**Kick-off: airfield bird patrol robot**

Our airport group keeps birds off its runways with crews in patrol cars. We want a driverless wheeled robot that patrols the airfield, finds birds by radar, confirms them by camera day and night, and drives them off with an all-round loudspeaker. The first machines go straight to working airfields. We plan 20 a year.

It must fit our transporter and garages: at most 2.4 m long, 1.5 m wide, 2.2 m high and 800 kg without cargo. It also carries 80 kg of crew equipment, loaded by hand from either side, no higher than 900 mm.

It runs on paving and wet grass at 12 km/h or more, climbs a 10% ramp fully loaded, clears 180 mm and turns round on a 3 m service road. A shift is seven hours at an average of 1.2 kW, with recharging inside eight hours.

The radar covers the full circle every 2.5 s in gusts of 20 m/s. The cameras must look in any direction, from 25 degrees below the horizon to 80 above, and follow at 50 degrees per second. Expect rain, spray and -20 to +40 °C.

From full speed on dry paving it stops within 3 m of detecting an obstacle. A safety stop must halt every drive, silence the loudspeaker and end radar transmission. It must not drive away while charging. A robot that dies on a runway must be towable with no power aboard.

A mechanic must be able to change the battery or a traction drive without lifting off the upper works.

This is a mid-priced machine: reliability comes before the last saving, but nothing is for show. The maker is a sheet-metal and welding shop with a small machine shop. There is no money for moulds or casting patterns.

---

## What the patrol asks of the wheels

I budget 600 kg, but adding up the pieces gives nearer 690 kg, still to be weighed. With 80 kg of cargo I therefore size for 770 kg, or 7,550 N. A 10% ramp on wet grass, with rolling resistance at 8%, needs 7,550 × 0.18 = 1,360 N. On 600 mm tyres that is 204 N m a side. Turning on dry paving asks for more, so it decides the layout.

## Six wheels that don't steer

Steered wheels on a 1.4 m base with 30 degrees of lock turn on a radius of about 2.4 m, too wide for a 3 m road. Skid steering turns the robot about its middle, inside a circle of about 2.4 m.

Four skidding wheels on a 1,406 mm base and 1,030 mm track would all scrub sideways. With a grip of 0.7 that takes 7,550 × 0.7 × 0.703 / 1.03 × 0.3 = 1,080 N m a side. With six wheels the middle pair hardly scrubs, which leaves two thirds: 720 N m. Each tyre also carries 1,260 N on average instead of 1,890 N, which helps on grass. The axles are rigid and the tyres are the only springs, so a wheel can go light on a hump.

## Two motors and four chains

Six hub motors would need six drivers and six brakes. I use one 4 kW motor a side on a 25:1 hollow-shaft gearbox at the middle axle. It gives 12.7 × 25 × 0.9 = 285 N m continuously and 715 N m at peak, inside the gearbox's 750. At 3,000 rpm the wheels turn at 120 rpm, or 13.6 km/h.

Two 12B chains a side drive the end axles. I allow 400 N m on an end wheel that bears more than its share: 400 / 0.061 = 6.6 kN of chain pull, against a breaking load of 28.9 kN. The 703 mm centres fall just short of 37 pitches, so a new chain closes, and a sliding idler takes up wear. It is set from outside, and a plugged port between the tyres gives access for oil.

The gearbox hangs on its axle. A 200 mm torque arm in a rubber bush holds it, taking 715 / 0.2 = 3.6 kN of the bush's 4, so the hull doesn't locate the axle a second time.

## Axles and the hull that holds them

Each axle is a cartridge with two 30208 taper roller bearings, shimmed on the bench and bolted in from outside. In a skid turn at a grip of 0.7, the tyre puts 880 N × 0.3 m sideways plus 1,260 N × 0.029 m vertically on the start of the hub's keyways, about 300 N m. The 40 mm shaft with two keyways has a section modulus near 4,450 mm³, which gives 67 MPa in bending. Tripled for the keyway's notch, that is 200 MPa. 42CrMo4 bears about 450 in rotating bending, which leaves room for torque and bumps.

A tube frame with panels would need many sealed seams. The hull is instead a welded box with a floor and sides of 3 mm S235. Plates of 10 mm S355 spread the axle loads, and 40 mm square tubes carry the deck. The floor is at 215 mm, and the battery's bolt heads reach down to 207 mm.

## Cargo round the equipment

The deck is 2 mm steel at 815 mm. The electronics box and camera stand take its middle, which leaves a lane 291 mm wide on either side of the box behind hinged aluminium sides. A crate 300 mm long, spread over the 255 mm between hull wall and deck edge, bends the sheet to 800 × 255 / 8 / 200 = 128 MPa. A small foot with all the load on it, carried by a strip as wide as its span, would bend the bare sheet to 800 × 255 / 4 / 170 = 300 MPa, beyond the steel's 235. So a 12 mm plywood board is screwed down in each lane. Under a foot at its outer edge, 50 mm inside the deck's, it spreads the load over an estimated 300 mm of the sheet: 800 × 205 × 50 / 255 / 200 = 161 MPa. Small feet must stand on the boards. The service lid is no step.

## Battery at the nose, electronics at the tail

A 51.2 V, 200 Ah lithium iron phosphate pack holds 10.2 kWh; the shift needs 8.4. It must be above freezing to charge, so it has 500 W of built-in heating, run from the charger. At 1 kJ/kg K, its 90 kg go from -20 to 5 °C in 90 × 25 / 0.5 = 4,500 s, or about an hour and a half with losses. It lies low on two runners and slides out by the nose hatch, whose opening is 450 × 332 mm for a pack of 432 × 320 mm. With the pack, the front chain covers and the brakes out, the drive units leave the same way. The electronics shelf comes out by the tail, and the hull's fuses lie under the deck's lid.

Two fans behind the tail louvres blow outward. At an estimated 140 m³/h, 400 W warms the air by about 9 K. Pockets behind the side slots turn spray back.

## Seeing over its own equipment

Putting the camera head and radar on one mast would add at least 290 mm and pass the 2.2 m limit. So the radar has a tower and the cameras a lower stand ahead of it. The panel's lower edge is at 1,704 mm and the loudspeaker's top at 1,548 mm.

A gust of 20 m/s puts 240 Pa × 0.18 m² × 1.3 = 56 N on the panel. At a quarter of its width that is 9.5 N m. A frameless motor with a 100:1 strain wave reducer gives 20 N m at 30 rpm. The reducer's own bearing carries the panel, and a slip ring passes power and data.

## Cameras that stay where they point

A belt drive would need a brake. A single-start worm has a lead angle of 3.2 degrees and holds by friction. Pan and tilt share one drive: a NEMA 17 stepper and a 60-tooth bronze wheel, rated at 6 N m and 60 degrees per second. Two pods of about 2 kg at 173 mm have 0.12 kg m² of inertia, so reaching full speed in 0.2 s takes about 0.6 N m.

## A plastic loudspeaker in the cold

Three stacked lenses send sound all round. Their nylon shells shrink more than the steel tie rods. The rods therefore tighten on aluminium sleeves, and springs press the shells together with about 180 N at each rod. After 40 K of cooling the shells are about 1.1 mm shorter against the sleeves, and at 23 N/mm some 155 N remains.

## Made without moulds

At 20 a year, sheet parts are laser-cut and bent, and the tail's louvres are formed on a turret press. Where coated folded parts slide together they get 0.8 mm a side. Pods, head covers and horn shells are sintered in PA12, which allows bosses and hollow shapes without a mould. Bearing seats are turned, milled or ground, and the radome is milled from ASA plate. Motors, gearboxes, brakes, chains, wheels, sensors and the lane boards are bought.

## Stopping, charging and towing

One safety relay drops the traction and payload contactors, the servo drivers' torque inputs and the brake supply. That stops all five drives, the loudspeaker and the radar's transmission; cameras and computers stay on. A charging plug also opens the relay.

The 23 N m motor brakes give 575 N m a side, or 3,830 N at the ground. From 3.77 m/s, 770 kg stops in 1.43 m. With 0.3 s for detection and brake closing, the total is 2.56 m.

Two locking handles behind the tail hatch pull the brakes off by wire. The robot is then towed by its deck eyes, and won't drive until both levers are back.

Traction cables stay in the hull. Leads from cowl and box part at a connector and fuse boxes under the deck lid.

## Order of assembly

The hull is welded and coated first. Axles, chains, drives and brakes follow, then shelf and tail, deck and cowl. Radar and loudspeaker are built on the box's hood, and the camera head on its stand. Battery, nose, lane boards, hinged sides and wheels come last. The tyres are then pumped on wheel scales, and their pressures noted for the mechanic.

## Check against the brief

- **Size:** met, 2,136 × 1,358 × 1,977 mm within 2,400 × 1,500 × 2,200.
- **Mass:** about 690 of 800 kg by addition; to be weighed.
- **Cargo:** 80 kg at 827 mm, under the 900 allowed, and 161 of 235 MPa; met by calculation at rest, with small feet on the boards only. A jolt above 235 / 161 = 1.46 g would bend the sheet under a single foot, so if driving tests show more, the lanes need ribs.
- **Speed, ramp and clearance:** 13.6 km/h against 12, 204 of 285 N m, and 207 mm against 180; met by calculation, but for speed on wet grass, and if the loaded tyres flatten by less than 27 mm, which is to be measured.
- **Turning:** the 2.4 m circle fits. At a grip of 0.7 my simple bound is 720 N m against 715, so turning on the spot on dry paving is to be tested. The middle tyres are therefore pumped until they bear 40% of the weight, which leaves 1,080 × 0.6 = 648 N m; the robot may rock more. Above a grip of 0.7 × 715 / 648 = 0.77 even that falls short, so the test must include the roughest paving. If the robot stalls there, it needs stronger motors and gearboxes.
- **Shift and charging:** 8.4 of 10.2 kWh, and about five hours at 40 A; met by calculation in mild weather, until the pack has aged to 82% of its capacity and must be replaced. Cold takes capacity from the pack, so seven hours at -20 °C are to be tested; if they fail, it needs lagging or more cells. Warming the pack from there adds an hour and a half, so charging takes about six and a half of the eight hours if the cells then stay above 5 °C. Whenever they cool below that, charging stops for more heating, so the eight hours aren't shown: the pack's heat loss must be worked out first.
- **Radar:** one turn in 2 s against 2.5, with 9.5 of 20 N m in the gust; met by calculation. How far off it finds birds, and the cameras confirm them by day and night, is to be tested.
- **Cameras:** -30 to +90 degrees at 60 degrees per second, against -25 to +80 at 50, met by calculation. The view in every direction is missed: straight back and level, the tower's flank is 159 mm from the middle and each lens axis 173 mm, so the tower masks much of the daylight picture, and the beacon on its left flank stands in front of the thermal camera. The robot must turn. Will the buyer accept that, or pay for a second pair of cameras at the tail, if a place can be found clear of the box's door and the cargo?
- **Sound all round:** to be tested, since the tower stands ahead of the loudspeaker.
- **Stopping distance:** 2.56 m on dry paving, to be tested. Wet grass needs a lower speed. That misses the brief's 12 km/h, so the robot must look further ahead there, by a distance to be found in braking tests and checked against the scanners' reach.
- **Safety stop and charging interlock:** provided in the circuit, to be tested.
- **Obstacles:** missed. The contact bumper covers 600 mm of a width of 1,210 mm over the tyres. The wheel tracks and reversing depend on the lidars. It is the weakest point, and someone could be run down. A safety-rated outdoor laser scanner at each end, wired to the safety relay's two spare inputs, must watch the full width over the stopping distance; rain may cause false stops. Their height and their fields are to be worked out. A 10% ramp rises 300 mm within 3 m and must not stop the robot. To enter a garage or turn beside a parked car, the fields must shrink at low speed, which takes a safety-rated speed signal.
- **Towing:** possible without power, but the hatch has four screws and needs a hex key, which must be kept aboard. Rolling on grass takes 7,550 × 0.08 = 600 N; the eyes' rating for a sideways pull and the gearboxes' drag are to be checked.
- **Weather:** to be tested.
- **Service:** battery and drives come out by the nose; met for the battery. A drive's bolts are some 0.8 m inside the opening, and its brake must come off first, so reaching them is to be tested.
- **Cost:** not costed.

Still open, and not yet in the model below:

- Holding up release: scanners, sight distance on grass, the buyer's answer on the view to the rear, the pack's heat loss, and the tests and checks named above.

design.py (build123d, millimetres) builds the pieces and their assembly, and ends with product, the parts list, where each made piece names the folder of its shop programs. Its other words: bodies: what moves as one, the first standing still; joins: how the copies of a body hold; joints: a tree, each at 0 in the pose drawn; stops: copies that meet at the end of a range; couples: gears, screws, belts and cables; rolls: how it runs on the floor; cables: drawn only; order: each copy with the way it comes from, and how far; show: about six seconds of the product at work; along: threaded on before the wire is fixed; carries: the load of its use; yearly: how many are made in a year; spec: the ratings, loads, sizes and flows of such a product; drives: what moves each axis; tools: tool points with their payload; unit: two parts of one bought reducer or screw; tolerances: datums, sizes and fits that matter, by piece. Part 1 of 6:

FILE: design.py
"""Six-wheeled airfield patrol robot with radar, camera head and all-round loudspeaker. +x is the rear, -y the left side."""
import math

from build123d import *


# Stock and holes
SHEET, HULL_T, THIN = 2, 3, 1.5
TUBE, TUBE_WALL, TUBE_R = 40, 3, 4
CLEAR = {3: 3.4, 3.5: 3.9, 4: 4.5, 5: 5.5, 6: 6.6, 8: 9, 10: 11, 12: 13.5, 16: 16.4, 22: 22.4}
CLINCH = {4: (5.4, 7.9, 2), 5: (6.4, 8.7, 2), 6: (8.75, 11, 4), 8: (10.5, 12.7, 5.5)}  # hole, body, height
COUNTERBORE = {3.5: 7.5, 4: 8, 5: 10}
RIVET_HOLE, TAPPING_PILOT, GROMMET_HOLE, SMALL_GROMMET_HOLE, LEAD_IN = 4.2, 2.8, 50, 12, 0.5
BOSS_D, BOSS_HOLE = 16, 16.3  # bosses and spacers that carry a screw's force through a tube
GASKET_T, GASKET_GAP = 1.5, 1.2  # flat rubber, squeezed by 20%
FOAM_T, FOAM_GAP = 3, 2  # closed-cell foam, squeezed by a third
SLIP = 0.8  # a side, where one bent and coated piece slides into another
PLUG_HOLE = 25  # service holes, shut by closed grommets
DOWEL_D, DOWEL_L, DOWEL_HOLE_DEPTH, DOWEL_POSITION = 4, 12, 8, 0.025  # ISO 2338 m6 in H7, half in each piece

# Wheels and chains
TYRE_D, TYRE_W, TRACK, RIM_D = 600, 180, 1030, 304.8
AXLE_Z = TYRE_D / 2
WHEEL_PCD, WHEEL_PILOT, WHEEL_SEAT, WHEEL_SEAT_Z = 114.3, 66, 22, 56  # wheel face 6 x 114.3, M12 x 1.5 with 60 degree cone seats
PITCH, TEETH, LINKS = 19.05, 20, 94  # chain ISO 606 12B-1
ROLLER_D, PLATE_H, TOOTH_W, SPROCKET_L, TWIN_L, SPROCKET_HUB = 12.07, 16.1, 11.1, 45, 75, 72
CHAIN_R = PITCH / 2 / math.sin(math.pi / TEETH)
AXLE_STEP, CHAIN_RUN = 703, (LINKS - TEETH) // 2  # a little under 37 pitches, so that a new chain has slack for its idler
CHAIN_TURN = math.degrees((CHAIN_RUN * PITCH - AXLE_STEP) / 2 / CHAIN_R)
AXLES = (-AXLE_STEP, 0, AXLE_STEP)
SIDES = (-1, 1)

# Hull
HULL_Y, FLOOR_Z = 345, 215
INNER_Y, BILGE_Z = HULL_Y - HULL_T, FLOOR_Z + HULL_T
DECK_FRONT, DECK_REAR, DECK_Y, DECK_Z, BAND_Z = -865, 1025, 600, 815, 728
UNDER_DECK = DECK_Z - SHEET
TAIL = ((920, FLOOR_Z), (976, 455), (976, 583), (DECK_REAR - SHEET, BAND_Z - 0.5))
NOSE = ((-800, FLOOR_Z), (-832, 597), (DECK_FRONT + SHEET, BAND_Z - 0.5))
NOSE_WING_Y = (415, 535)
NOSE_WINDOW, NOSE_HATCH, NOSE_SCREW_PITCH = (450, 332), (492, 372), (157, 117)  # battery, front chain covers and drive units pass here
NOSE_SCREWS = [((a - 1.5) * NOSE_SCREW_PITCH[0], (b - 1.5) * NOSE_SCREW_PITCH[1]) for a in range(4) for b in range(4) if {a, b} & {0, 3}]
SLOT, SLOT_PITCH = (30, 4.5), (44, 9)
UPPER_VENTS, LOWER_VENTS = ((312, 548, 6, 15), (658, 566, 1, 13)), ((246, 435, 6, 7),)  # x, z, slots in a row, rows
VENT_LAND = 5  # between the slots and the rear locker's seam
UPPER_BAFFLE_X, LOWER_BAFFLE_X, BAFFLE_OFF, BAFFLE_OVER, TRAY_T = (290, 682), (222, 512), 24, 36, 1
DRAINS = [(x, y) for x in (-760, 40, 700) for y in (-300, 0, 300)]
DOUBLER_T, DOUBLER_TOP, DRIVE_PLATE_W, DOUBLER_W = 10, 498, 414, 170
EYE_X, EYE_Y, EYE_HOLE, CRUSH_TUBE_D, CRUSH_TUBE_PLAY = 930, 520, 17, 25, 0.5
BEAMS = (*AXLES, EYE_X)
DECK_SCREW_Y = 290
DECK_SCREWS = [(x, s * DECK_SCREW_Y) for x in BEAMS for s in SIDES]
RAIL_Y, RAIL_L, RAIL_WALL, RAIL_R = 240, 560, 4, 5
POST_Z = 440
BED_T, BED_HOLES = 12, 180
BED_Z = BILGE_Z + BED_T
LOCKER_Z, LOCKER_W, LOCK_Z = 584, (192, 510), 671
LOCKER_HINGE, LOCKER_PIVOT = (180, 20), 4.5  # length and leaf; the pin's distance from door face and sill
LOUVRE, LOUVRE_Y, LOUVRE_V, LOUVRE_PITCH = (220, 22, 8), 200, 66, 34
LOUVRES = [(s * LOUVRE_Y, LOUVRE_V + k * LOUVRE_PITCH) for s in SIDES for k in range(5)]
HATCH, HATCH_V, HATCH_SCREWS, HATCH_WINDOW = (150, 100), 53, (124, 74), (100, 60)
TAIL_Y, TAIL_FLANGE, TAIL_SCREWS = INNER_Y - SLIP, 34, ((45, 222), (22, 108))  # up the lower and the upper facet
LAMP, LAMP_Y, LAMP_V, LAMP_SCREWS, LAMP_FRAME = (186, 56, 16), 234, 86, 140, (204, 80)
HEADLAMP_V, BUMPER, BUMPER_V, BUMPER_SCREWS = 66, (600, 80, 200), 110, (400, 44)
SOCKET_Y, BUTTON_Y = 86, -112
PANEL, PANEL_AT, PANEL_SCREWS = (480, 116), (30, 78), (460, 96)
PANEL_ROW, PILOT_ROW = 64, 101
STOP_Y, KEY_Y, PORT_Y, WHIP_Y, PILOT_Y = -160, -90, (-8, 60, 130), (200, 230), (90, 150, 210)

# Axle cartridge, outward from the hull's wall
HOUSING_Z, HOUSING_D, SPIGOT_D, FLANGE_D, HOUSING_PCD = (-10, 150), 94, 90, 150, 124
TAPER_BORE, TAPER_OD, TAPER_T, CUP_Z = 40, 80, 19.75, (22, 118)  # ISO 355 30208
SEAL_D, SEAL_OD, SEAL_W, SEAL_SHOULDER = 60, 80, 8, 72
SEAT_D, REDUCER_BORE, COLLAR_Z, HUB_FACE, NUT_Z, AXLE_END, AXLE_THREAD, KEYWAY_DEPTH = 45, 40, -19, 200, 192, 215, 30, 3.3
CONE_Z, CONE_W, CONE_SHIM = (CUP_Z[0] - TAPER_T, CUP_Z[1] + TAPER_T), 18, 1
CONE_SEAT, SLIDING_SEAT = TAPER_BORE + 0.015, TAPER_BORE - 0.02  # m5 for the inner cone; g6 for the outer one, which comes off to change the shim
HUB_KEY, SPROCKET_KEY, TWIN_KEY, REDUCER_KEY = (12, 45, 164), (14, 40, -42), (14, 70, -57), (12, 110, -176)  # DIN 6885: width, length, middle
KEY_SECTIONS = {12: (8, 5), 14: (9, 5.5)}  # width: height, depth in the shaft
KEY_TOP = SEAT_D / 2 + KEY_SECTIONS[14][0] - KEY_SECTIONS[14][1]
ROW_Y = (HULL_Y + COLLAR_Z - TOOTH_W / 2, HULL_Y + COLLAR_Z - SPROCKET_L + TOOTH_W / 2)
IDLER_TEETH, IDLER_W, IDLER_T, IDLER_SPACER, IDLER_TRAVEL = 15, 18.3, 5, (30, 17), (-55, 6)  # the travel takes up 2.5 to 23 of chain
IDLER_R = PITCH / 2 / math.sin(math.pi / IDLER_TEETH)
TOP_PIN = Vector(AXLE_STEP / 2, 0) + Vector(0, CHAIN_R).rotate(Axis.Z, CHAIN_TURN)  # where the upper run leaves the sprocket, and meets the idler
IDLER_PIN = Vector(PITCH / 2, TOP_PIN.Y - math.sqrt((CHAIN_RUN // 2 * PITCH) ** 2 - (TOP_PIN.X - PITCH / 2) ** 2))
IDLER_Y, IDLER_Z = RAIL_Y + TUBE / 2 + IDLER_T, AXLE_Z + IDLER_PIN.Y + IDLER_R * math.cos(math.pi / IDLER_TEETH)
IDLER_SPACER_L = [y - IDLER_W / 2 - IDLER_Y for y in ROW_Y]
T_NUT, WEAR_STRIP = (18, 28), (520, 30, 3)  # the nut's slot and length
COVER_L, COVER_SCREWS, COVER_SCREW_Y = 640, 360, 234
OIL_PORTS = [(s * (AXLE_STEP / 2 + 40), 330) for s in SIDES]  # between the tyres, at each chain's upper run: to oil it and try its slack

# Drive unit, battery and electrics
DRIVE_Y, REDUCER_W, REDUCER_PCD, REDUCTION = 148, 132, 100, 25
TORQUE_ARM, TORQUE_ARM_T, LUG_T, BUSH_D, BUSH_L = 200, 6, 12, 32, 24
MOTOR_X, MOTOR_L, MOTOR_PCD, BRAKE_L, BRAKE_PCD = 140, 240, 145, 57.4, 112  # servo flange 130, pilot 110
BRAKE_FLANGE, BRAKE_DISC_T, BRAKE_HUB_L, LEVER_Z, LEVER_L = 9, 9, 25, 32, 120
RELEASE_X, RELEASE_Y, RELEASE_Z, RELEASE_STROKE = 884, DRIVE_Y - LEVER_L, 274, 18
BRAKE_D, LEVER_D, RELEASE_SWITCH, RELEASE_SWITCH_R = 128, 8, (20, 20, 23), 86
OUTPUT_SCREW_Y, INPUT_SCREW_X, DRIVE_END = REDUCER_W / 2 + 10, 108, 108
REDUCER_SEAT_Z = (DRIVE_END - HULL_Y, COLLAR_Z - TWIN_L - 3)
BATTERY_X, BATTERY, RUNNER, RUNNER_Y, RUNNER_FRONT = -405, (486, 432, 320), (50, 25), 150, -790
BATTERY_Z, BATTERY_REAR = BILGE_Z + RUNNER[1], BATTERY_X + BATTERY[0] / 2
BATTERY_BOLTS = [(a * 180, b * RUNNER_Y) for a in SIDES for b in SIDES]
BATTERY_PLUG_Y, BATTERY_PLUG_Z, BATTERY_PLUG = {"plus": -170, "minus": -110, "data": 110, "charge control": 170}, 270, (34, 34, 22)
HEAT_X, HEAT_BEDS, PLATE_T = 710, 300, 6
BEDS = (HEAT_X - HEAT_BEDS / 2, HEAT_X + HEAT_BEDS / 2)
FAN, FAN_BORE, FAN_HOLES, FAN_WALL = (120, 120, 25), 116, 105, (244, 182, 30)
SHELF_X, SHELF, SHELF_MOUNTS, SHELF_Z = 360, (560, 594), (460, 560), POST_Z + TUBE + 20
CHASSIS_BOARD, CHASSIS_BOARD_AT, HEAD_BOARD, BOARD_EDGE, BOARD_T, STANDOFF_H = (150, 80), (530, -12), (100, 52), 5, 1.6, 8
BOARD_COVER, BOARD_COVER_SCREWS = (164, 96, 48), 181
CHASSIS_PLUGS = {name: (18 * k - 45, y) for y, row in ((32, ("left brake", "right brake", "fans", "lamps", "markers", "pilots")), (-32, ("safe", "supply", "computer", "left driver", "right driver")))
                 for k, name in enumerate(row)}
HEAD_PLUGS = {"pan motor": (-28, -20), "slip ring": (0, -20), "tilt motor": (28, -20),
              "high limit": (-30, 20), "left camera": (-15, 20), "right camera": (0, 20), "home": (13, 20), "low limit": (24, 20), "switch": (35, 20)}

# Deck and what stands on it
KNEE_Z, SIDE_TOP, COWL_TOP, SEAM_X, COWL_FRONT = 957, (520, 1015), (485, 1040), -385, -840
SIDE_Z, SIDE_W, SIDE_RAKE, SIDE_DROP = DECK_Z + 3, 44, 27.5, 176.5
HAND_SLOT_X, HAND_SLOT_V = (-270, 820), 53  # the long slot under the hand rail: its ends, and its sill up the slope
RAIL_BAR, RAIL_BAR_WALL, RAIL_BAR_LAP = 25, 3, 50
RAIL_BAR_L = HAND_SLOT_X[1] - HAND_SLOT_X[0] + 2 * RAIL_BAR_LAP
LINER_KNEE, LINER_TOP = (DECK_Y - SIDE_W, KNEE_Z - 8), (SIDE_TOP[0] - 8.2, SIDE_TOP[1] - 15.7)
HINGE_X, HINGE_Z, HINGE_OFF, HINGE_L, HINGE_HOLES = (-184, 336, 856), DECK_Z + 1.5, 4.4, 56, (34, 19)
LATCH_X, KEEPER_X, LATCH_Z, LATCH_OFF, LATCH_HOLES = -351, -403, 932, 8, (36, 22)
COWL_SCREWS = [(x, s * 577) for x in (-790, -650) for s in SIDES]
COWL_FOOT_SCREWS = [(SEAM_X + 17, y) for y in (-420, 0, 420)]
MARKER_AT, GNSS_AT, PUCK_AT, MAST_X, MAST_Z = (-537, 901), (-470, 420), (-560, -190), -515, 1059
COWL_LID_X, COWL_LID_SIZE, COWL_OPENING, MARKER = -501, (212, 680), (164, 640), (96, 44)
COWL_LID_SCREWS = [(s * 94, (k - 3.5) * 92) for s in SIDES for k in range(8)]
LIDAR_X, LIDAR_Z, END_LIDAR_Z, LIDAR_OUT, LIDAR_LEAD, LIDAR_T = -664, 950, 783, 44, -22, 3
LIDAR_RIVETS = [(s * 22, v) for s in SIDES for v in (-15, -37)]
BOX_X, BOX_Y, BOX_Z, DOOR_T, SKID = (235, 822), 265, (840, 1187), 16, (550, 50)
BOX_BOLTS = [(x, s * 215) for x in (275, 520, 765) for s in SIDES]
HOOD_SCREW_X, HOOD_SCREW_Z = (290, 480, 670), BOX_Z[0] + 22
DOOR_LOCK, DOOR_HINGE_Z, BOX_MARKER, AERIAL_AT = (-215, 1016), (910, 1117), (314, 1101), (520, -232)
DOOR_PIVOT = (BOX_X[1] + 0.5, BOX_Y + 6)
TOWER = (BOX_Z[1], 1528, 200, 130, (235, 471), (235, 471))  # foot z, top z, half widths and ends, below and above
STAND = (DECK_Z + SHEET, 1147, 180, 85, (-232, 22), (-202, -8))
TOWER_BOLTS = [(x, s * 177) for x in (275, 431) for s in SIDES]
STAND_BOLTS = [(x, s * 201) for x in (-175, -35) for s in SIDES]
TOWER_GLANDS, TOWER_PLUG, BOX_GLAND = ((-148, 1335), (-17, 1502), (11, 1477), (-140, 1368)), (17, 1509), (-225, 1040)
ROOF_CHANNEL, SILL_H = (50, 38), 24
BEACON_Z, TOWER_FOOT_W, STAND_FOOT_W = 1397, 30, 38
DECK_WAYS, LAMP_WAY = ((-520, 0), (390, -20)), (800, 576, 785)
LID_X, LID, LID_OPENING, LID_SKIRT = 130, (200, 640), (150, 600), 14
COAMING_H, LID_FOAM, LID_POST = 14, 6, (7.1, 20)  # the coaming sinks 2 into the foam
LID_Z = UNDER_DECK + LID_POST[1]
LID_SCREWS = [(s * 89, y) for s in SIDES for y in (-270, -90, 90, 270)]
RIB_X = (-280, 325)
LANE_BOARD, LANE_AT, LANE_SCREW_PITCH, LANE_SINK = (1200, 224, 12), (265, 438), (1120, 160), 5  # from the hull's wall to just short of the drop side; the screws' heads are sunk
DUCT, DUCT_H, DUCT_FOAM = (76, 60), BOX_Z[0] - DECK_Z - 3, 4.3  # the box squeezes the foam by 30%

# Bought boxes: x, y, z of the base, length, width, height
ON_SHELF, ON_HEAT, IN_BOX = SHELF_Z + PLATE_T, BED_Z + PLATE_T, BOX_Z[0] + SHEET
UNITS = {
    "Main fuse": (116, -205, ON_SHELF, 90, 60, 40), "Branch fuse box": (118, -55, ON_SHELF, 134, 70, 40), "Low voltage fuse box": (116, 110, ON_SHELF, 110, 60, 40),
    "Deck connector": (182, 120, ON_SHELF, 266, 46, 40),
    "Main contactor": (270, -245, ON_SHELF, 80, 70, 75), "Bus bar": (435, -245, ON_SHELF, 180, 60, 40), "Charge contactor": (590, -235, ON_SHELF, 66, 50, 55),
    "Converter 24 V": (345, -140, ON_SHELF, 160, 97, 40), "Converter 12 V": (540, -140, ON_SHELF, 130, 97, 40), "Safety relay": (318, -20, ON_SHELF, 178, 45, 70),
    "Computer": (335, 122, ON_SHELF, 220, 150, 70), "Network switch": (565, 160, ON_SHELF, 180, 100, 35),
    "Router": (423, 245, ON_SHELF, 134, 70, 35), "Inertial receiver": (275, 245, ON_SHELF, 100, 70, 45),
    "Motor driver": (700, 105, ON_HEAT, 200, 150, 65),
    "Amplifier": (640, -90, IN_BOX, 260, 180, 70), "Radar driver": (640, 110, IN_BOX, 120, 80, 35), "Payload hub": (390, 110, IN_BOX, 220, 90, 35),
    "Payload contactor": (380, -130, IN_BOX, 110, 60, 60), "Roadside radio": (640, 35, IN_BOX, 100, 56, 30),
}
TWO_ROWS = ("Safety relay", "Low voltage fuse box", "Deck connector")
CROSSWISE = ("Main fuse", "Branch fuse box", "Low voltage fuse box", "Deck connector", "Network switch")  # the first four stand under the deck's opening

# Radar; heights from the top of its foot
RADAR_X, FOOT_T, RADAR_BOLTS, AZIMUTH = 353, 8, 130, 20
RADAR_FOOT_SCREWS = [(a * 82, b * 82) for a in SIDES for b in SIDES]
PEDESTAL, PEDESTAL_CORNER, PEDESTAL_H, PEDESTAL_CHAMFER, BREATHER_D, BREATHER_AT = 170, 24, 112, 3, 20, (98, 0)
PEDESTAL_GLANDS, PEDESTAL_PLUG = [(s * 22, 16) for s in SIDES], (-46, 16)
GEAR_Z, GEAR_D, GEAR_BODY, GEAR_PCD, OUTPUT_PCD, INPUT_PCD = 80, 84, 64, 74, 40, 25.5  # hollow strain wave unit 17
OUTPUT_Z, INPUT_Z, STATOR_Z, SLEEVE_Z, CAN_PCD = GEAR_Z + 20, GEAR_Z - 35.5, 25, 8.5, 71
PEDESTAL_BORE, GEAR_SEAT, GEAR_BORE, NECK_PILOT, OUTPUT_PILOT, LEAD_HOLE, STATOR_SHOULDER = 152, GEAR_D + 0.1, 19, 30, 32, 14, 57
SADDLE, SADDLE_Y, SADDLE_Z, SADDLE_SCREWS = (110, 120, 28), -15, 128, (92, 36)
BRACKET_T, LEAN, PANEL_BACK = 4, 8, -34
RADAR, RADAR_R, RADOME_T, RADAR_LIFT = (676, 266, 50), 20, 16, 12
RADAR_RIM, RADOME_LEDGE, RADOME_HOLE = 17, 5, 6  # the wide holes let the radome swell in the sun
RADAR_SCREWS = [(x, 21) for x in (-40, 0, 40)]
RADOME_SCREWS = [(x, RADAR[1] / 2 + y) for s in SIDES for x, y in (*((120 * k - 300, s * (RADAR[1] / 2 - 6)) for k in range(6)), *((s * (RADAR[0] / 2 - 6), y) for y in (-55, 55)))]
ARRAY_SCREWS = [(x, RADAR[1] / 2 + s * 75 + 15) for x in (-290, 290) for s in SIDES]
RADAR_PORT_X, RADAR_PORT_V = 21, 36
WIRE_TUBE, WIRE_TUBE_Z, COUPLING = (12, 10, 125), 17, (15, 11.7, 25)
SLIP_HOLES, READER_HOLES = 35, 46

# Camera head
HEAD_X, HEAD_PCD, PAN_BASE, PAN_Z, TILT_Z = -105, 120, 140, (STAND[1] + FOOT_T, 1230), 1385
PAN_FOOT_SCREWS, FLUTE_D, FLUTE_H = [(a * 47, b * 73) for a in SIDES for b in SIDES], 16, 30
HEAD_SIDE = ((80, 1233), (97, 1275), (97, 1325), (62, 1437))
CHEEK_Y, CHEEK_T, HEAD_FLOOR_Z, HEAD_FLOOR_T, CHEEK_SCREW_X, PURGE_Z = 69, 16, 1238, 10, 55, 1264
COVER_BOSSES = ((89, 1312), (14, 1429))
COVER_FLANGE_X, COVER_RAMP, FLOOR_SEAL_X, FLOOR_SEAL_W = 64, (4, 1.5), 73, 8  # each cover reaches under the floor and presses a foam strip
TILT_LOOP_X, TILT_LOOP_Z = -22, (1326, 1350)  # slack in the cameras' leads for the whole tilt range
PAN_HUB_PCD, SPINDLE_PCD, HEAD_LEAD_X, PAN_BEARING_Z = 73, 46, 39, (1200, HEAD_FLOOR_Z - 7)
HEAD_BEARING, HEAD_SHOULDER, TILT_SEAL, SPINDLE_BORE, TILT_BORE, TILT_LEAD_HOLE, COLLAR_FLAT = (25, 37, 7), 33.5, 40, 18, 14, 13, 210  # bearing 6805
WORM_BEARING, WORM_SHOULDER, KEY_HOLE = (8, 22, 7), 18, 6.5  # bearing 608
MODULE, WHEEL_TEETH, WORM_D, WHEEL_W, BACKLASH, WORM_H = 1, 60, 18, 10, 0.08, 27
WORM_Y, WORM_LEAD = -(MODULE * WHEEL_TEETH + WORM_D) / 2, math.pi * MODULE
LEAD_ANGLE = math.degrees(math.atan(MODULE / WORM_D))
WORM_THREAD, WORM_SPAN, WORM_END, WORM_SCREW = 11, 26, 36, 20  # half lengths
BRACKET_SCREWS = [(s * 17, WORM_Y - 15) for s in SIDES]
TILT_RANGE, ARM_POSTS, ARM_H, HOME_AT, HEAD_BOARD_Z = (-30, 90), [(-46, -10), (-46, 10)], 45, (0, 34.5), 1328
HEAD_SWITCH, HEAD_SWITCH_AT, HEAD_SWITCH_SCREWS, HEAD_PORTS = (30, 44, 14), (58, 22), 53, [(0, 10 * k - 15) for k in range(4)]
WHEEL_SCREW_Z, PAN_SPACER_L = -17, PAN_BEARING_Z[1] - PAN_BEARING_Z[0] - HEAD_BEARING[2]
POD, POD_X, POD_Y, POD_R, POD_WALL, POD_PCD = (140, 154), (-128, 105), 173, 22, 4, 52
POD_BOSSES, SHIELD_SCREW_X, SHIELD_Z, WINDOW_D = (114, 128), (-80, 60), 86, 76
CAP_T, CAP_BOSS, CAP_SCREW_Y, CAP_SCREW_Z = 3, 11, 62, 57
CAP_SCREWS = [spot for s in SIDES for spot in ((s * CAP_SCREW_Y, 0), (0, s * CAP_SCREW_Z))]
POD_END = POD_X[1] - CAP_T - GASKET_GAP

# Loudspeaker
HORN_X, HORN_D, HORN_PITCH, HORN_POSTS, HORN_PCD, HORN_FOOT, HORN_FOOT_D, HORNS = 745, 330, 104, 224, 200, 18, 18, 3
HORN_BASE_T, HORN_DOME, HORN_KNOB, HORN_WAIST, HORN_NUT_D = 10, 46, (22, 8), 36, 34
HORN_SLEEVE, HORN_NECK, HORN_FOOT_IN, HORN_LEAD_X = (12, 9), 20, 4, 13 - HORN_POSTS / 2
HORN_WIRE, HORN_COILS, HORN_SPRING_FREE, HORN_SPRING_L = 2.5, 4, 30, 22  # 23 N/mm: 180 N each, 155 N when the shells are 40 K colder
HORN_Z = BOX_Z[1] + HORN_BASE_T + HORN_FOOT + HORN_PITCH / 2
THROAT_Z, DRIVER_PCD, HORN_SOCKET = -30, 102, (-45, -62)


# Features that many pieces share. Each works on the part that is being built.
CUT = Mode.SUBTRACT


def level(z):
    return Plane.XY.offset(z)


def beneath(z):
    return Plane((0, 0, z), z_dir=(0, 0, -1))


def across(x):
    """Sketch axes y and z; it faces the rear."""
    return Plane.YZ.offset(x)


def along(y):
    """Sketch axes x and z; it faces the left."""
    return Plane.XZ.offset(-y)


def facing(origin, way, x=None):
    return Plane(origin, x_dir=x or ((0, 1, 0) if way[0] else (1, 0, 0)), z_dir=way)


def slope(low, high, out=1):
    """An end face that rises from low to high (x, z): sketch axes across and up, facing the rear (1) or the front (-1)."""
    return Plane((low[0], 0, low[1]), x_dir=(0, out, 0), z_dir=(out * (high[1] - low[1]), 0, -out * (high[0] - low[0])))


def ring(pcd, count, start=0, at=(0, 0)):
    turns = [math.radians(start + 360 * k / count) for k in range(count)]
    return [(at[0] + pcd / 2 * math.cos(a), at[1] + pcd / 2 * math.sin(a)) for a in turns]


def corners(width, height, at=(0, 0)):
    return [(at[0] + a * width / 2, at[1] + b * height / 2) for a in SIDES for b in SIDES]


def pair(width, at=(0, 0)):
    return [(at[0] + s * width / 2, at[1]) for s in SIDES]


def mirrored(half):
    return [*half, *((-u, *rest) for u, *rest in reversed(half))]


def outline(plane, points):
    """A polygon; a third number rounds that corner."""
    with BuildSketch(plane) as sketch:
        Polygon(*[p[:2] for p in points], align=None)
        for p in points:
            if len(p) > 2:
                fillet(sketch.vertices().sort_by_distance((*p[:2], 0))[0], p[2])
    return sketch.sketch


def prism(plane, points, depth, mode=Mode.ADD):
    extrude(outline(plane, points), depth, dir=plane.z_dir, mode=mode)


def pad(plane, width, height, depth, spots=((0, 0),), r=0, mode=Mode.ADD):
    with BuildSketch(plane) as sketch:
        with Locations(*spots):
            if 2 * r == height:
                SlotOverall(width, height)
            elif r:
                RectangleRounded(width, height, r)
            else:
                Rectangle(width, height)
    extrude(sketch.sketch, depth, dir=plane.z_dir, mode=mode)


def boss(plane, d, depth, spots=((0, 0),), mode=Mode.ADD):
    with BuildSketch(plane) as sketch:
        with Locations(*spots):
            Circle(d / 2)
    extrude(sketch.sketch, depth, dir=plane.z_dir, mode=mode)


def holes(plane, d, depth, spots=((0, 0),)):
    """Holes that go in against the way that the plane faces."""
    boss(plane, d, -depth, spots, CUT)


def seat(plane, d, depth):
    """A bore about the plane's origin, with a lead-in."""
    holes(plane, d, depth)
    with Locations(plane.offset(-LEAD_IN / 2)):
        Cone(d / 2, d / 2 + LEAD_IN, LEAD_IN, mode=CUT)


def hexagon(plane, flats, depth, mode=Mode.ADD):
    prism(plane, ring(flats / math.cos(math.pi / 6), 6), depth, mode)


def turned(profile, mode=Mode.ADD):
    """Revolves (diameter, z) points about z."""
    revolve(outline(Plane.XZ, [(d / 2, *rest) for d, *rest in profile]), Axis.Z, mode=mode)


def fold(plane, rows, t, r=None):
    """Bent sheet. Rows (u, v, from, to) are the corners of its section in the plane and its reach across it; the metal lies to their left."""
    r = r or t
    points = [Vector(u, v) for u, v, *_ in rows]
    ways = [(b - a).normalized() for a, b in zip(points, points[1:])]
    turns = [0, *(math.atan2(a.cross(b).Z, a.dot(b)) for a, b in zip(ways, ways[1:])), 0]
    radii = [r + t if turn > 0 else -r for turn in turns]
    backs = [radius * math.tan(turn / 2) for radius, turn in zip(radii, turns)]
    for k, way in enumerate(ways):
        run = (points[k + 1] - points[k]).length - backs[k] - backs[k + 1]
        ahead = plane.x_dir * way.X + plane.y_dir * way.Y
        face = Plane(plane.from_local_coords(points[k] + way * backs[k]), x_dir=ahead, z_dir=plane.z_dir.cross(ahead))
        (a, b), (c, d) = rows[k][2:], rows[k + 1][2:]
        prism(face, [(0, -b), (run, -d), (run, -c), (0, -a)], t)
        if turns[k + 1]:
            edge = Plane(face.origin + ahead * run, x_dir=face.y_dir, z_dir=ahead)
            axis = Axis(edge.origin + face.z_dir * radii[k + 1], plane.z_dir * turns[k + 1])
            revolve(outline(edge, [(-d, 0), (-c, 0), (-c, t), (-d, t)]), axis, abs(math.degrees(turns[k + 1])))


def tube(plane, length, width=TUBE, height=TUBE, wall=TUBE_WALL, r=TUBE_R):
    """Rectangular tube, centred on the plane."""
    pad(plane.offset(-length / 2), width, height, length, r=r)
    pad(plane.offset(-length / 2), width - 2 * wall, height - 2 * wall, length, r=r - wall, mode=CUT)


def spacer_tube(x, length, section, spots):
    """Tube along x, with holes for bolts and for the spacers round them."""
    top = level(section[1] / 2)
    with BuildPart() as part:
        tube(across(x), length, *section, SHEET)
        holes(top, CLEAR[8], section[1], spots)
        holes(top, BOSS_HOLE, SHEET, spots)
    return part.part


def sleeve(outer, inner, length):
    with BuildPart() as part:
        boss(level(0), outer, length)
        holes(level(length), inner, length)
    return part.part


# Faces that several pieces meet on
TAIL_LOW, TAIL_HIGH, TAIL_WING = (slope(a, b) for a, b in zip(TAIL, TAIL[1:]))
TAIL_RUN = [math.dist(a, b) for a, b in zip(TAIL, TAIL[1:])]
NOSE_WING, NOSE_FACE = slope(*NOSE[1:], -1), slope([(a + b) / 2 for a, b in zip(*NOSE[:2])], NOSE[1], -1)
TAIL_SCREW_AT = [(p.X, p.Z) for face, rises in zip((TAIL_LOW, TAIL_HIGH), TAIL_SCREWS) for p in (face.from_local_coords((0, v, -20)) for v in rises)]
SIDE_END = Plane((DECK_REAR - 7, 0, SIDE_Z), x_dir=(0, 1, 0), z_dir=(1, 0, math.tan(math.radians(SIDE_RAKE))))
SIDE_SLOPE = Plane((sum(HAND_SLOT_X) / 2, DECK_Y, KNEE_Z), x_dir=(-1, 0, 0), z_dir=(0, SIDE_TOP[1] - KNEE_Z, DECK_Y - SIDE_TOP[0]))
UP_LINER = (Vector(0, *LINER_TOP) - Vector(0, *LINER_KNEE)).normalized()
RAIL_BAR_AT = Vector(SIDE_SLOPE.origin.X, *LINER_TOP) - UP_LINER * SHEET + UP_LINER.cross(Vector(RAIL_BAR / 2, 0, 0))  # it lies on the liner's top edge
CORNER_LAMP_AT, END_KEEPER_AT = (DECK_Y - 23, 60), (DECK_Y - 23, 130)
RADAR_BACK = Plane((0, PANEL_BACK, SADDLE_Z + SADDLE[2] + RADAR_LIFT), x_dir=(-1, 0, 0), z_dir=(0, 1, math.tan(math.radians(LEAN))))
RADAR_ENDS = [facing((s * RADAR[0] / 2, RADAR[1] / 2, RADAR[2] / 2 + 5), (s, 0, 0)) for s in SIDES]
BEACON_FACE = Plane((RADAR_X, -TOWER[2] + (TOWER[2] - TOWER[3]) * (BEACON_Z - TOWER[0]) / (TOWER[1] - TOWER[0]), BEACON_Z), x_dir=(1, 0, 0), z_dir=(0, TOWER[0] - TOWER[1], TOWER[2] - TOWER[3]))
COWL_RUN, COWL_RISE = DECK_Y - COWL_TOP[0], COWL_TOP[1] - KNEE_Z
AERIAL_WAYS = [facing((MAST_X, s * (DECK_Y - 50), KNEE_Z + 50 * COWL_RISE / COWL_RUN), (0, s * COWL_RISE, COWL_RUN)) for s in SIDES]
SHELF_SCREWS = corners(*SHELF_MOUNTS, (SHELF_X, 0))
LANE_SCREWS = [at for s in SIDES for at in corners(*LANE_SCREW_PITCH, (LANE_AT[0], s * LANE_AT[1]))]
HORN_BOLTS = [(HORN_X + HORN_PCD / 2 * math.cos(math.radians(a)), HORN_PCD / 2 * math.sin(math.radians(a))) for a in (60, 120, 240, 300)]
CAN_DOWELS, SPINDLE_DOWELS, BASE_DOWELS, HUB_DOWELS = ring(CAN_PCD, 2, 90), ring(SPINDLE_PCD, 2, 90), ring(160, 2, 45), ring(PAN_HUB_PCD, 2)
BRACKET_DOWELS, CHEEK_DOWELS = pair(16, (0, WORM_Y - 15)), pair(60)
DOWELS_IN_CHEEK = [*((-y, x) for x, y in BRACKET_DOWELS), *((x, HEAD_FLOOR_Z + HEAD_FLOOR_T / 2 - TILT_Z) for x, _ in CHEEK_DOWELS)]
ROOF_CHANNEL_X = (TOWER_BOLTS[0][0], TOWER_BOLTS[2][0], HORN_BOLTS[1][0])
STOP_PINS = [(s * 27 * math.sin(math.radians(73)), TILT_Z + 27 * math.cos(math.radians(73))) for s in SIDES]
LIMIT_SENSORS = [(s * 44 * math.sin(math.radians(60)), TILT_Z + 44 * math.cos(math.radians(60))) for s in SIDES]


def unit_places(name):
    x, y, z, *_ = UNITS[name]
    return [Pos(x, s * y, z) * Rot(0, 0, 90 * (name in CROSSWISE)) for s in (SIDES if name == "Motor driver" else (1,))]


def unit_screws(z):
    """Where the boxes that stand at this height are screwed down."""
    return [tuple((place * Pos(*ear)).position)[:2] for name, (_, _, base, length, *_) in UNITS.items() if base == z for place in unit_places(name) for ear in pair(length + 14)]


def board_holes(size, at=(0, 0)):
    return corners(size[0] - 2 * BOARD_EDGE, size[1] - 2 * BOARD_EDGE, at)


def trestle_end(trestle, end):
    """The outer face of the front (0) or rear (1) plate of the tower or the stand."""
    out = SIDES[end]
    return slope((trestle[4][end] - out, trestle[0]), (trestle[5][end] - out, trestle[1]), out)


# Hull
def make_hull_floor():
    top = NOSE_FACE.from_local_coords((0, math.dist(*NOSE[:2]) / 2 - 0.2))
    line = [(top.X, top.Z), NOSE[0], (TAIL[0][0] - 4, FLOOR_Z)]
    with BuildPart() as floor:
        fold(Plane.XZ, [(x, z, -INNER_Y, INNER_Y) for x, z in line], HULL_T)
        holes(level(BILGE_Z), 8, HULL_T, DRAINS)
        holes(level(BILGE_Z), CLEAR[8], HULL_T, [(BATTERY_X + x, y) for x, y in BATTERY_BOLTS])
        pad(NOSE_FACE, *NOSE_WINDOW, -HULL_T, r=6, mode=CUT)
        holes(NOSE_FACE, CLINCH[5][0], HULL_T, NOSE_SCREWS)
    return floor.part


def nose_hatch_plate(t):
    pad(level(0), *NOSE_HATCH, t, r=10)
    holes(level(t), CLEAR[5], t, NOSE_SCREWS)


def make_nose_hatch():  # carries the bumper
    with BuildPart() as hatch:
        nose_hatch_plate(SHEET)
        holes(level(SHEET), CLEAR[6], SHEET, corners(*BUMPER_SCREWS, (0, BUMPER_V)))
        holes(level(SHEET), SMALL_GROMMET_HOLE, SHEET, [(0, BUMPER_V)])
    return hatch.part


def make_nose_gasket():
    with BuildPart() as gasket:
        nose_hatch_plate(FOAM_T)
        pad(level(0), *NOSE_WINDOW, FOAM_T, r=6, mode=CUT)
    return gasket.part


def idler_slots(plane, depth, spots):
    low, high = IDLER_TRAVEL
    with BuildSketch(plane) as slots:
        with Locations(*[(u, v + (low + high) / 2) for u, v in spots]):
            SlotCenterToCenter(high - low, IDLER_SPACER[1], rotation=90)
    extrude(slots.sketch, -depth, dir=plane.z_dir, mode=CUT)


def beside_locker(x, z):
    """Whether a slot there opens to the wheel arch, clear of the rear locker."""
    rise = z + SLOT[1] / 2 + VENT_LAND - LOCKER_Z
    width = LOCKER_W[0] + (LOCKER_W[1] - LOCKER_W[0]) * rise / (BAND_Z - LOCKER_Z)
    return rise < 0 or abs(x - AXLE_STEP / 2) > (width + SLOT[0]) / 2


def make_hull_side():
    rear = [TAIL_WING.from_local_coords((0, v, -SHEET)) for v in (0, TAIL_RUN[2])]
    front = [NOSE_WING.from_local_coords((0, v, -SHEET)) for v in (math.dist(*NOSE[1:]), 0)]
    edge = [*TAIL[:3], *((p.X, p.Z) for p in rear), (rear[1].X, UNDER_DECK - 3), (rear[1].X - 3, UNDER_DECK),
            (front[0].X + 3, UNDER_DECK), (front[0].X, UNDER_DECK - 3), *((p.X, p.Z) for p in front), *NOSE[1::-1]]
    slots = [(x + (k + row % 2 / 2) * SLOT_PITCH[0], z + row * SLOT_PITCH[1]) for x, z, count, rows in UPPER_VENTS + LOWER_VENTS for row in range(rows) for k in range(count)]
    face = along(-HULL_T / 2)
    with BuildPart() as side:
        prism(face, edge, -HULL_T)
        pad(face, TUBE + 0.5, 2 * TUBE, -HULL_T, [(x, UNDER_DECK) for x in BEAMS], mode=CUT)
        holes(face, SPIGOT_D + 0.3, HULL_T, [(x, AXLE_Z) for x in AXLES])  # a plug through each locates its doubler for welding
        idler_slots(face, HULL_T, pair(AXLE_STEP, (0, IDLER_Z)))
        holes(face, 13, HULL_T, [spot for x in AXLES for spot in ring(HOUSING_PCD, 6, 0, (x, AXLE_Z))])
        holes(face, CLEAR[6], HULL_T, TAIL_SCREW_AT)
        holes(face, SMALL_GROMMET_HOLE, HULL_T, [LAMP_WAY[::2]])
        holes(face, PLUG_HOLE, HULL_T, OIL_PORTS)
        pad(face, *SLOT, -HULL_T, [slot for slot in slots if beside_locker(*slot)], SLOT[1] / 2, CUT)
    return side.part


def baffle(ends, vents):
    """A pocket behind the slots, welded tight but for its top. Air rises out of it; spray meets its wall and runs back out by the lowest slots."""
    low = min(z for _, z, _, _ in vents) - SLOT[1] / 2 - TRAY_T
    high = max(z + (rows - 1) * SLOT_PITCH[1] for _, z, _, rows in vents) + BAFFLE_OVER
    half, wall, edge = (ends[1] - ends[0]) / 2, INNER_Y - BAFFLE_OFF, 2 * TRAY_T + 0.5
    with BuildPart() as pocket:
        fold(Plane.XY, mirrored([(-half, y, low + edge, high) for y in (INNER_Y, wall)]), TRAY_T)
        fold(Plane.YZ, [(y, z, edge - half, half - edge) for y, z in ((wall, high), (wall, low), (INNER_Y, low))], TRAY_T)
    return pocket.part


def make_baffle():
    return baffle(UPPER_BAFFLE_X, UPPER_VENTS)


def make_lower_baffle():
    return baffle(LOWER_BAFFLE_X, LOWER_VENTS)


def make_nose_wing():
    with BuildPart() as wing:
        prism(level(0), mirrored([(NOSE_WING_Y[0], 0), (NOSE_WING_Y[1], math.dist(*NOSE[1:]))]), -SHEET)
        holes(level(0), CLEAR[5], SHEET, [spot for s in SIDES for spot in pair(LAMP_SCREWS, (s * LAMP_Y, HEADLAMP_V))])
        holes(level(0), CLEAR[22], SHEET, pair(2 * LAMP_Y, (0, HEADLAMP_V)))
    return wing.part


def make_tail_wing():
    with BuildPart() as wing:
        prism(level(0), mirrored([(HULL_Y, 0), (DECK_Y - 3, TAIL_RUN[2] - 3), (DECK_Y - 3, TAIL_RUN[2])]), -SHEET)
        pad(level(0), PANEL[0] - 44, PANEL[1] - 32, -SHEET, [PANEL_AT], 6, CUT)
        holes(level(0), CLINCH[5][0], SHEET, corners(*PANEL_SCREWS, PANEL_AT))
    return wing.part


def make_floor_rail():
    with BuildPart() as rail:
        tube(across(0), RAIL_L, wall=RAIL_WALL, r=RAIL_R)
        holes(level(TUBE / 2), 4, RAIL_WALL, pair(COVER_SCREWS, (0, COVER_SCREW_Y - RAIL_Y)))
    return rail.part


def make_post():
    with BuildPart() as post:
        tube(level(0), UNDER_DECK - TUBE - POST_Z, wall=SHEET)
    return post.part


def make_cross_beam():
    with BuildPart() as beam:
        tube(along(0), 2 * DECK_Y - 12)
        holes(level(TUBE / 2), BOSS_HOLE, TUBE, [(0, s * DECK_SCREW_Y) for s in SIDES])
        holes(level(TUBE / 2), EYE_HOLE, TUBE, [(0, s * EYE_Y) for s in SIDES])
    return beam.part


def make_bearer():
    with BuildPart() as bearer:
        tube(along(0), 2 * INNER_Y)
        holes(level(TUBE / 2), BOSS_HOLE, TUBE, [(0, s * SHELF_MOUNTS[1] / 2) for s in SIDES])
    return bearer.part


def tapped_boss(d):
    """Welded through a tube, flush with its top."""
    with BuildPart() as plug:
        boss(level(0), BOSS_D, -TUBE)
        holes(level(0), d, 24)
    return plug.part


def make_deck_boss():
    return tapped_boss(8)


def make_bearer_boss():
    return tapped_boss(6)


def make_deck_rib():
    with BuildPart() as rib:
        tube(along(0), 2 * INNER_Y - 10, wall=SHEET)
    return rib.part


def make_bed_bar():
    with BuildPart() as bar:
        pad(level(0), 40, 2 * RAIL_Y - TUBE, BED_T)
        holes(level(BED_T), 10, BED_T, ring(BED_HOLES, 2, 90))
    return bar.part


def make_battery_runner():  # the battery slides in on two of these, between the floor rails
    return spacer_tube((RUNNER_FRONT + BATTERY_REAR) / 2, BATTERY_REAR - RUNNER_FRONT, RUNNER, [(BATTERY_X + x, 0) for x, _ in BATTERY_BOLTS[::2]])


def make_battery_stop():  # on the runner's end: brings the battery's threads over their bolts
    with BuildPart() as stop:
        prism(across(0), mirrored([(RUNNER[0] / 2 + 5, 0), (RUNNER[0] / 2 + 5, RUNNER[1] + 12, 5)]), HULL_T)
    return stop.part


def doubler(half):
    with BuildPart() as plate:
        prism(level(0), mirrored(half), DOUBLER_T)
        seat(level(DOUBLER_T), SPIGOT_D, DOUBLER_T)
        holes(level(DOUBLER_T), 10, DOUBLER_T, ring(HOUSING_PCD, 6))
    return plate.part


def make_drive_plate():
    return doubler([(DOUBLER_W / 2, FLOOR_Z + 4 - AXLE_Z, 10), (DRIVE_PLATE_W / 2, 30, 10), (DRIVE_PLATE_W / 2, DOUBLER_TOP - AXLE_Z, 10)])


def make_axle_doubler():
    return doubler([(DOUBLER_W / 2, FLOOR_Z + 4 - AXLE_Z, 10), (DOUBLER_W / 2, 50, 10), (TUBE, DOUBLER_TOP - AXLE_Z, 10)])


def make_idler_bracket():
    with BuildPart() as bracket:
        prism(level(0), mirrored([(36, BILGE_Z + 8 - IDLER_Z), (22, IDLER_TRAVEL[1] + 22, 8)]), -IDLER_T)
        pad(level(0), T_NUT[0], IDLER_TRAVEL[1] - IDLER_TRAVEL[0] + T_NUT[1], -IDLER_T, [(0, sum(IDLER_TRAVEL) / 2)], 3, CUT)
    return bracket.part


def make_torque_lug():  # about its bush; it stands forward from the front bearer
    x, low = SHELF_X - SHELF_MOUNTS[0] / 2 - TUBE / 2, POST_Z - AXLE_Z - TORQUE_ARM
    with BuildPart() as lug:
        prism(level(-LUG_T / 2), [(x, low), (x, low + TUBE), (14, 26, 20), (-26, 26, 22), (-26, -22, 22)], LUG_T)
        seat(level(LUG_T / 2), BUSH_D, LUG_T)
    return lug.part


def make_locker():
    """The trough between two wheels; z runs out from the hull."""
    depth = DECK_Y - SHEET - 0.3 - HULL_Y
    half = [(-LOCKER_W[1] / 2, UNDER_DECK - 3, 0, depth - 3), (-LOCKER_W[1] / 2, BAND_Z, 0, depth), (-LOCKER_W[0] / 2, LOCKER_Z, 0, depth)]
    with BuildPart() as locker:
        fold(Plane.XY, mirrored(half), THIN)
    return locker.part


def make_locker_door():
    with BuildPart() as door:
        prism(level(0), mirrored([(LOCKER_W[0] / 2 + 8, LOCKER_Z + LOCKER_PIVOT + 3), (LOCKER_W[1] / 2 - 1, BAND_Z - GASKET_GAP)]), -THIN)
        holes(level(0), CLEAR[16], THIN, [(0, LOCK_Z)])
    return door.part


def stop_leaf(face, out, knuckles):
    """The pin lies along x; the leaf lies on the face, and reaches along its +y (1) or -y (-1)."""
    (length, width), r = LOCKER_HINGE, LOCKER_PIVOT - THIN
    pad(face, length, width - r - 0.4, THIN, [(0, out * (width + r + 0.4) / 2)])
    for k in knuckles:
        boss(across((k - 0.5) * length / 5 + 0.1), 2 * r, length / 5 - 0.2)
        pad(face, length / 5 - 0.2, r, THIN, [(k * length / 5, out * (r / 2 + 1))])


def make_sill_leaf():
    with BuildPart() as leaf:
        stop_leaf(facing((0, THIN - LOCKER_PIVOT, 0), (0, 1, 0)), 1, (-2, 0, 2))
        boss(across(0.1 - LOCKER_HINGE[0] / 2), 3, LOCKER_HINGE[0] - 0.2)
    return leaf.part

def make_flap_leaf():
    with BuildPart() as leaf:
        stop_leaf(facing((0, 0, LOCKER_PIVOT - THIN), (0, 0, -1)), -1, SIDES)
        holes(across(LOCKER_HINGE[0] / 2), 3.1, LOCKER_HINGE[0])
    return leaf.part


def make_locker_seal():  # on the door's top edge: takes up the hull's tolerance and keeps the door from rattling
    with BuildPart() as strip:
        pad(level(0), LOCKER_W[1] - 10, GASKET_T, -SHEET, [(0, BAND_Z - GASKET_GAP + GASKET_T / 2)])
    return strip.part


def louvres(face, spots):
    """Hoods that open downward."""
    length, width, high = LOUVRE
    mouth = outline(along(-width / 2), mirrored([(length / 2, 0), (length / 2 - high, high)])).face()
    flank = outline(across(-length / 2), [(-width / 2, 0), (width / 2, 0), (-width / 2, high)]).face()
    hood = (Solid.extrude(mouth, (0, width, 0)) & Solid.extrude(flank, (length, 0, 0))).solid()
    for drop, mode in ((0, Mode.ADD), (SHEET, CUT)):
        with Locations(face.offset(-drop)), Locations(*spots):
            add(hood, mode=mode)


def tail_blank():
    half = TAIL_Y - 2 * SHEET
    with BuildPart() as plate:
        fold(Plane.XZ, [(x, z, -half + 2, half - 2) for x, z in (TAIL[0], TAIL[1], (TAIL[2][0], TAIL[2][1] - 1))], SHEET)
        for face, low, high in ((TAIL_LOW, 14, TAIL_RUN[0] - 8), (TAIL_HIGH, 8, TAIL_RUN[1] - 1)):
            section = Plane(face.origin, x_dir=face.x_dir, z_dir=face.y_dir)
            fold(section, mirrored([(-TAIL_Y, TAIL_FLANGE, low, high), (-TAIL_Y, 0, low, high)]), SHEET)
        holes(along(-INNER_Y), CLINCH[6][0], 2 * INNER_Y, TAIL_SCREW_AT)
        holes(TAIL_HIGH, CLEAR[5], SHEET, [spot for s in SIDES for spot in pair(LAMP_SCREWS, (s * LAMP_Y, LAMP_V))])
        holes(TAIL_HIGH, CLEAR[22], SHEET, [(y, LAMP_V) for y in (-LAMP_Y, BUTTON_Y, SOCKET_Y, LAMP_Y)])
        pad(TAIL_LOW, *HATCH_WINDOW, -SHEET, [(0, HATCH_V)], mode=CUT)
        holes(TAIL_LOW, CLINCH[5][0], SHEET, corners(*HATCH_SCREWS, (0, HATCH_V)))
    return plate.part


def make_tail_plate():
    with BuildPart() as plate:
        add(tail_blank())
        louvres(TAIL_LOW, LOUVRES)
    return plate.part


def make_hatch():
    with BuildPart() as hatch:
        pad(level(0), *HATCH, HULL_T, r=5)
        holes(level(HULL_T), CLEAR[5], HULL_T, corners(*HATCH_SCREWS))
    return hatch.part


def make_lamp_guard():
    half, out, reach = LAMP[1] / 2 + 6, LAMP[2] + 4.5, LAMP[0] / 2 + 5
    with BuildPart() as guard:
        fold(Plane.YZ, mirrored([(half, THIN, -reach, reach), (half, out, -reach, reach)]), THIN)
        pad(level(out), 17, LAMP[1] - 1, -THIN, [((k - 3.5) * 23.5, 0) for k in range(8)], 3, CUT)
    return guard.part


def make_lamp_frame():
    with BuildPart() as frame:
        pad(level(0), *LAMP_FRAME, THIN, r=8)
        pad(level(0), LAMP[0] + 2, LAMP[1] + 2, THIN, r=9, mode=CUT)
    return frame.part


def make_control_panel():
    with BuildPart() as panel:
        pad(level(0), *PANEL, SHEET, [PANEL_AT], 6)
        holes(level(SHEET), CLEAR[5], SHEET, corners(*PANEL_SCREWS, PANEL_AT))
        holes(level(SHEET), CLEAR[22], SHEET, [(y, PANEL_ROW) for y in (STOP_Y, KEY_Y, *PORT_Y)])  # IEC 60947-5-1, 22 mm
        holes(level(SHEET), CLEAR[16], SHEET, [*((y, PANEL_ROW) for y in WHIP_Y), *((y, PILOT_ROW) for y in PILOT_Y)])
    return panel.part


# Deck, cowl and drop sides
def make_deck():
    edge = 2 * SHEET + 1
    with BuildPart() as deck:
        fold(Plane.YZ, mirrored([(DECK_Y, z, DECK_FRONT + edge, DECK_REAR - edge) for z in (BAND_Z, DECK_Z)]), SHEET)
        fold(Plane.XZ, [(x, z, edge - DECK_Y, DECK_Y - edge) for x, z in ((DECK_REAR, BAND_Z), (DECK_REAR, DECK_Z), (DECK_FRONT, DECK_Z), (DECK_FRONT, BAND_Z))], SHEET)
        top = level(DECK_Z)
        holes(top, CLEAR[8], SHEET, [(x, s * DECK_SCREW_Y) for x in BEAMS for s in SIDES])
        holes(top, CLINCH[8][0], SHEET, BOX_BOLTS + STAND_BOLTS + LANE_SCREWS)
        holes(top, EYE_HOLE, SHEET, [(EYE_X, s * EYE_Y) for s in SIDES])
        holes(top, CLEAR[6], SHEET, COWL_SCREWS)
        holes(top, CLINCH[6][0], SHEET, COWL_FOOT_SCREWS)
        holes(top, GROMMET_HOLE, SHEET, DECK_WAYS)
        holes(along(-DECK_Y), RIVET_HOLE, 2 * DECK_Y, [spot for x in HINGE_X for spot in pair(HINGE_HOLES[0], (x, HINGE_Z - HINGE_HOLES[1]))])
        holes(across(DECK_REAR), RIVET_HOLE, DECK_REAR - DECK_FRONT, [(y, END_LIDAR_Z + v) for y, v in LIDAR_RIVETS])
        holes(across(DECK_REAR), SMALL_GROMMET_HOLE, DECK_REAR - DECK_FRONT, [(0, END_LIDAR_Z + LIDAR_LEAD)])
        holes(top, SMALL_GROMMET_HOLE, SHEET, [(LAMP_WAY[0], s * LAMP_WAY[1]) for s in SIDES])  # corner lamp leads
        pad(top, *LID_OPENING, -SHEET, [(LID_X, 0)], 12, CUT)  # over all fuses, the deck's plugs and the shelf's front screws
        holes(top, PLUG_HOLE, SHEET, SHELF_SCREWS[2:])  # over its rear screws
        holes(top, LID_POST[0], SHEET, [(LID_X + x, y) for x, y in LID_SCREWS])
    return deck.part


def make_lane_board():  # spreads the load of small feet over the deck
    top = level(LANE_BOARD[2])
    with BuildPart() as plank:
        pad(level(0), *LANE_BOARD, r=8)
        holes(top, CLEAR[8], LANE_BOARD[2], corners(*LANE_SCREW_PITCH))
        holes(top, 16, LANE_SINK, corners(*LANE_SCREW_PITCH))
    return plank.part


def make_coaming():  # two of these ring the deck's opening
    x, y = (size / 2 + SHEET for size in LID_OPENING)
    with BuildPart() as strip:
        fold(Plane.XY, [(u, v, 0, COAMING_H) for u, v in ((SHEET - x, -y), (x, -y), (x, y))], SHEET)
    return strip.part


def make_deck_lid():
    (x, y), edge = (size / 2 for size in LID), 2 * SHEET + 1
    with BuildPart() as lid:
        fold(Plane.XZ, mirrored([(x, z, edge - y, y - edge) for z in (SHEET - LID_SKIRT, SHEET)]), SHEET)
        fold(Plane.YZ, mirrored([(y, z, edge - x, x - edge) for z in (SHEET - LID_SKIRT, SHEET)]), SHEET)
        holes(level(SHEET), CLEAR[5], SHEET, LID_SCREWS)
    return lid.part


def make_lid_gasket():
    with BuildPart() as gasket:
        pad(level(0), *(size + 16 for size in LID_OPENING), -LID_FOAM, r=6)
        pad(level(0), *(size - 12 for size in LID_OPENING), -LID_FOAM, r=6, mode=CUT)
    return gasket.part


def cowl_front(z):
    return COWL_FRONT + z - DECK_Z
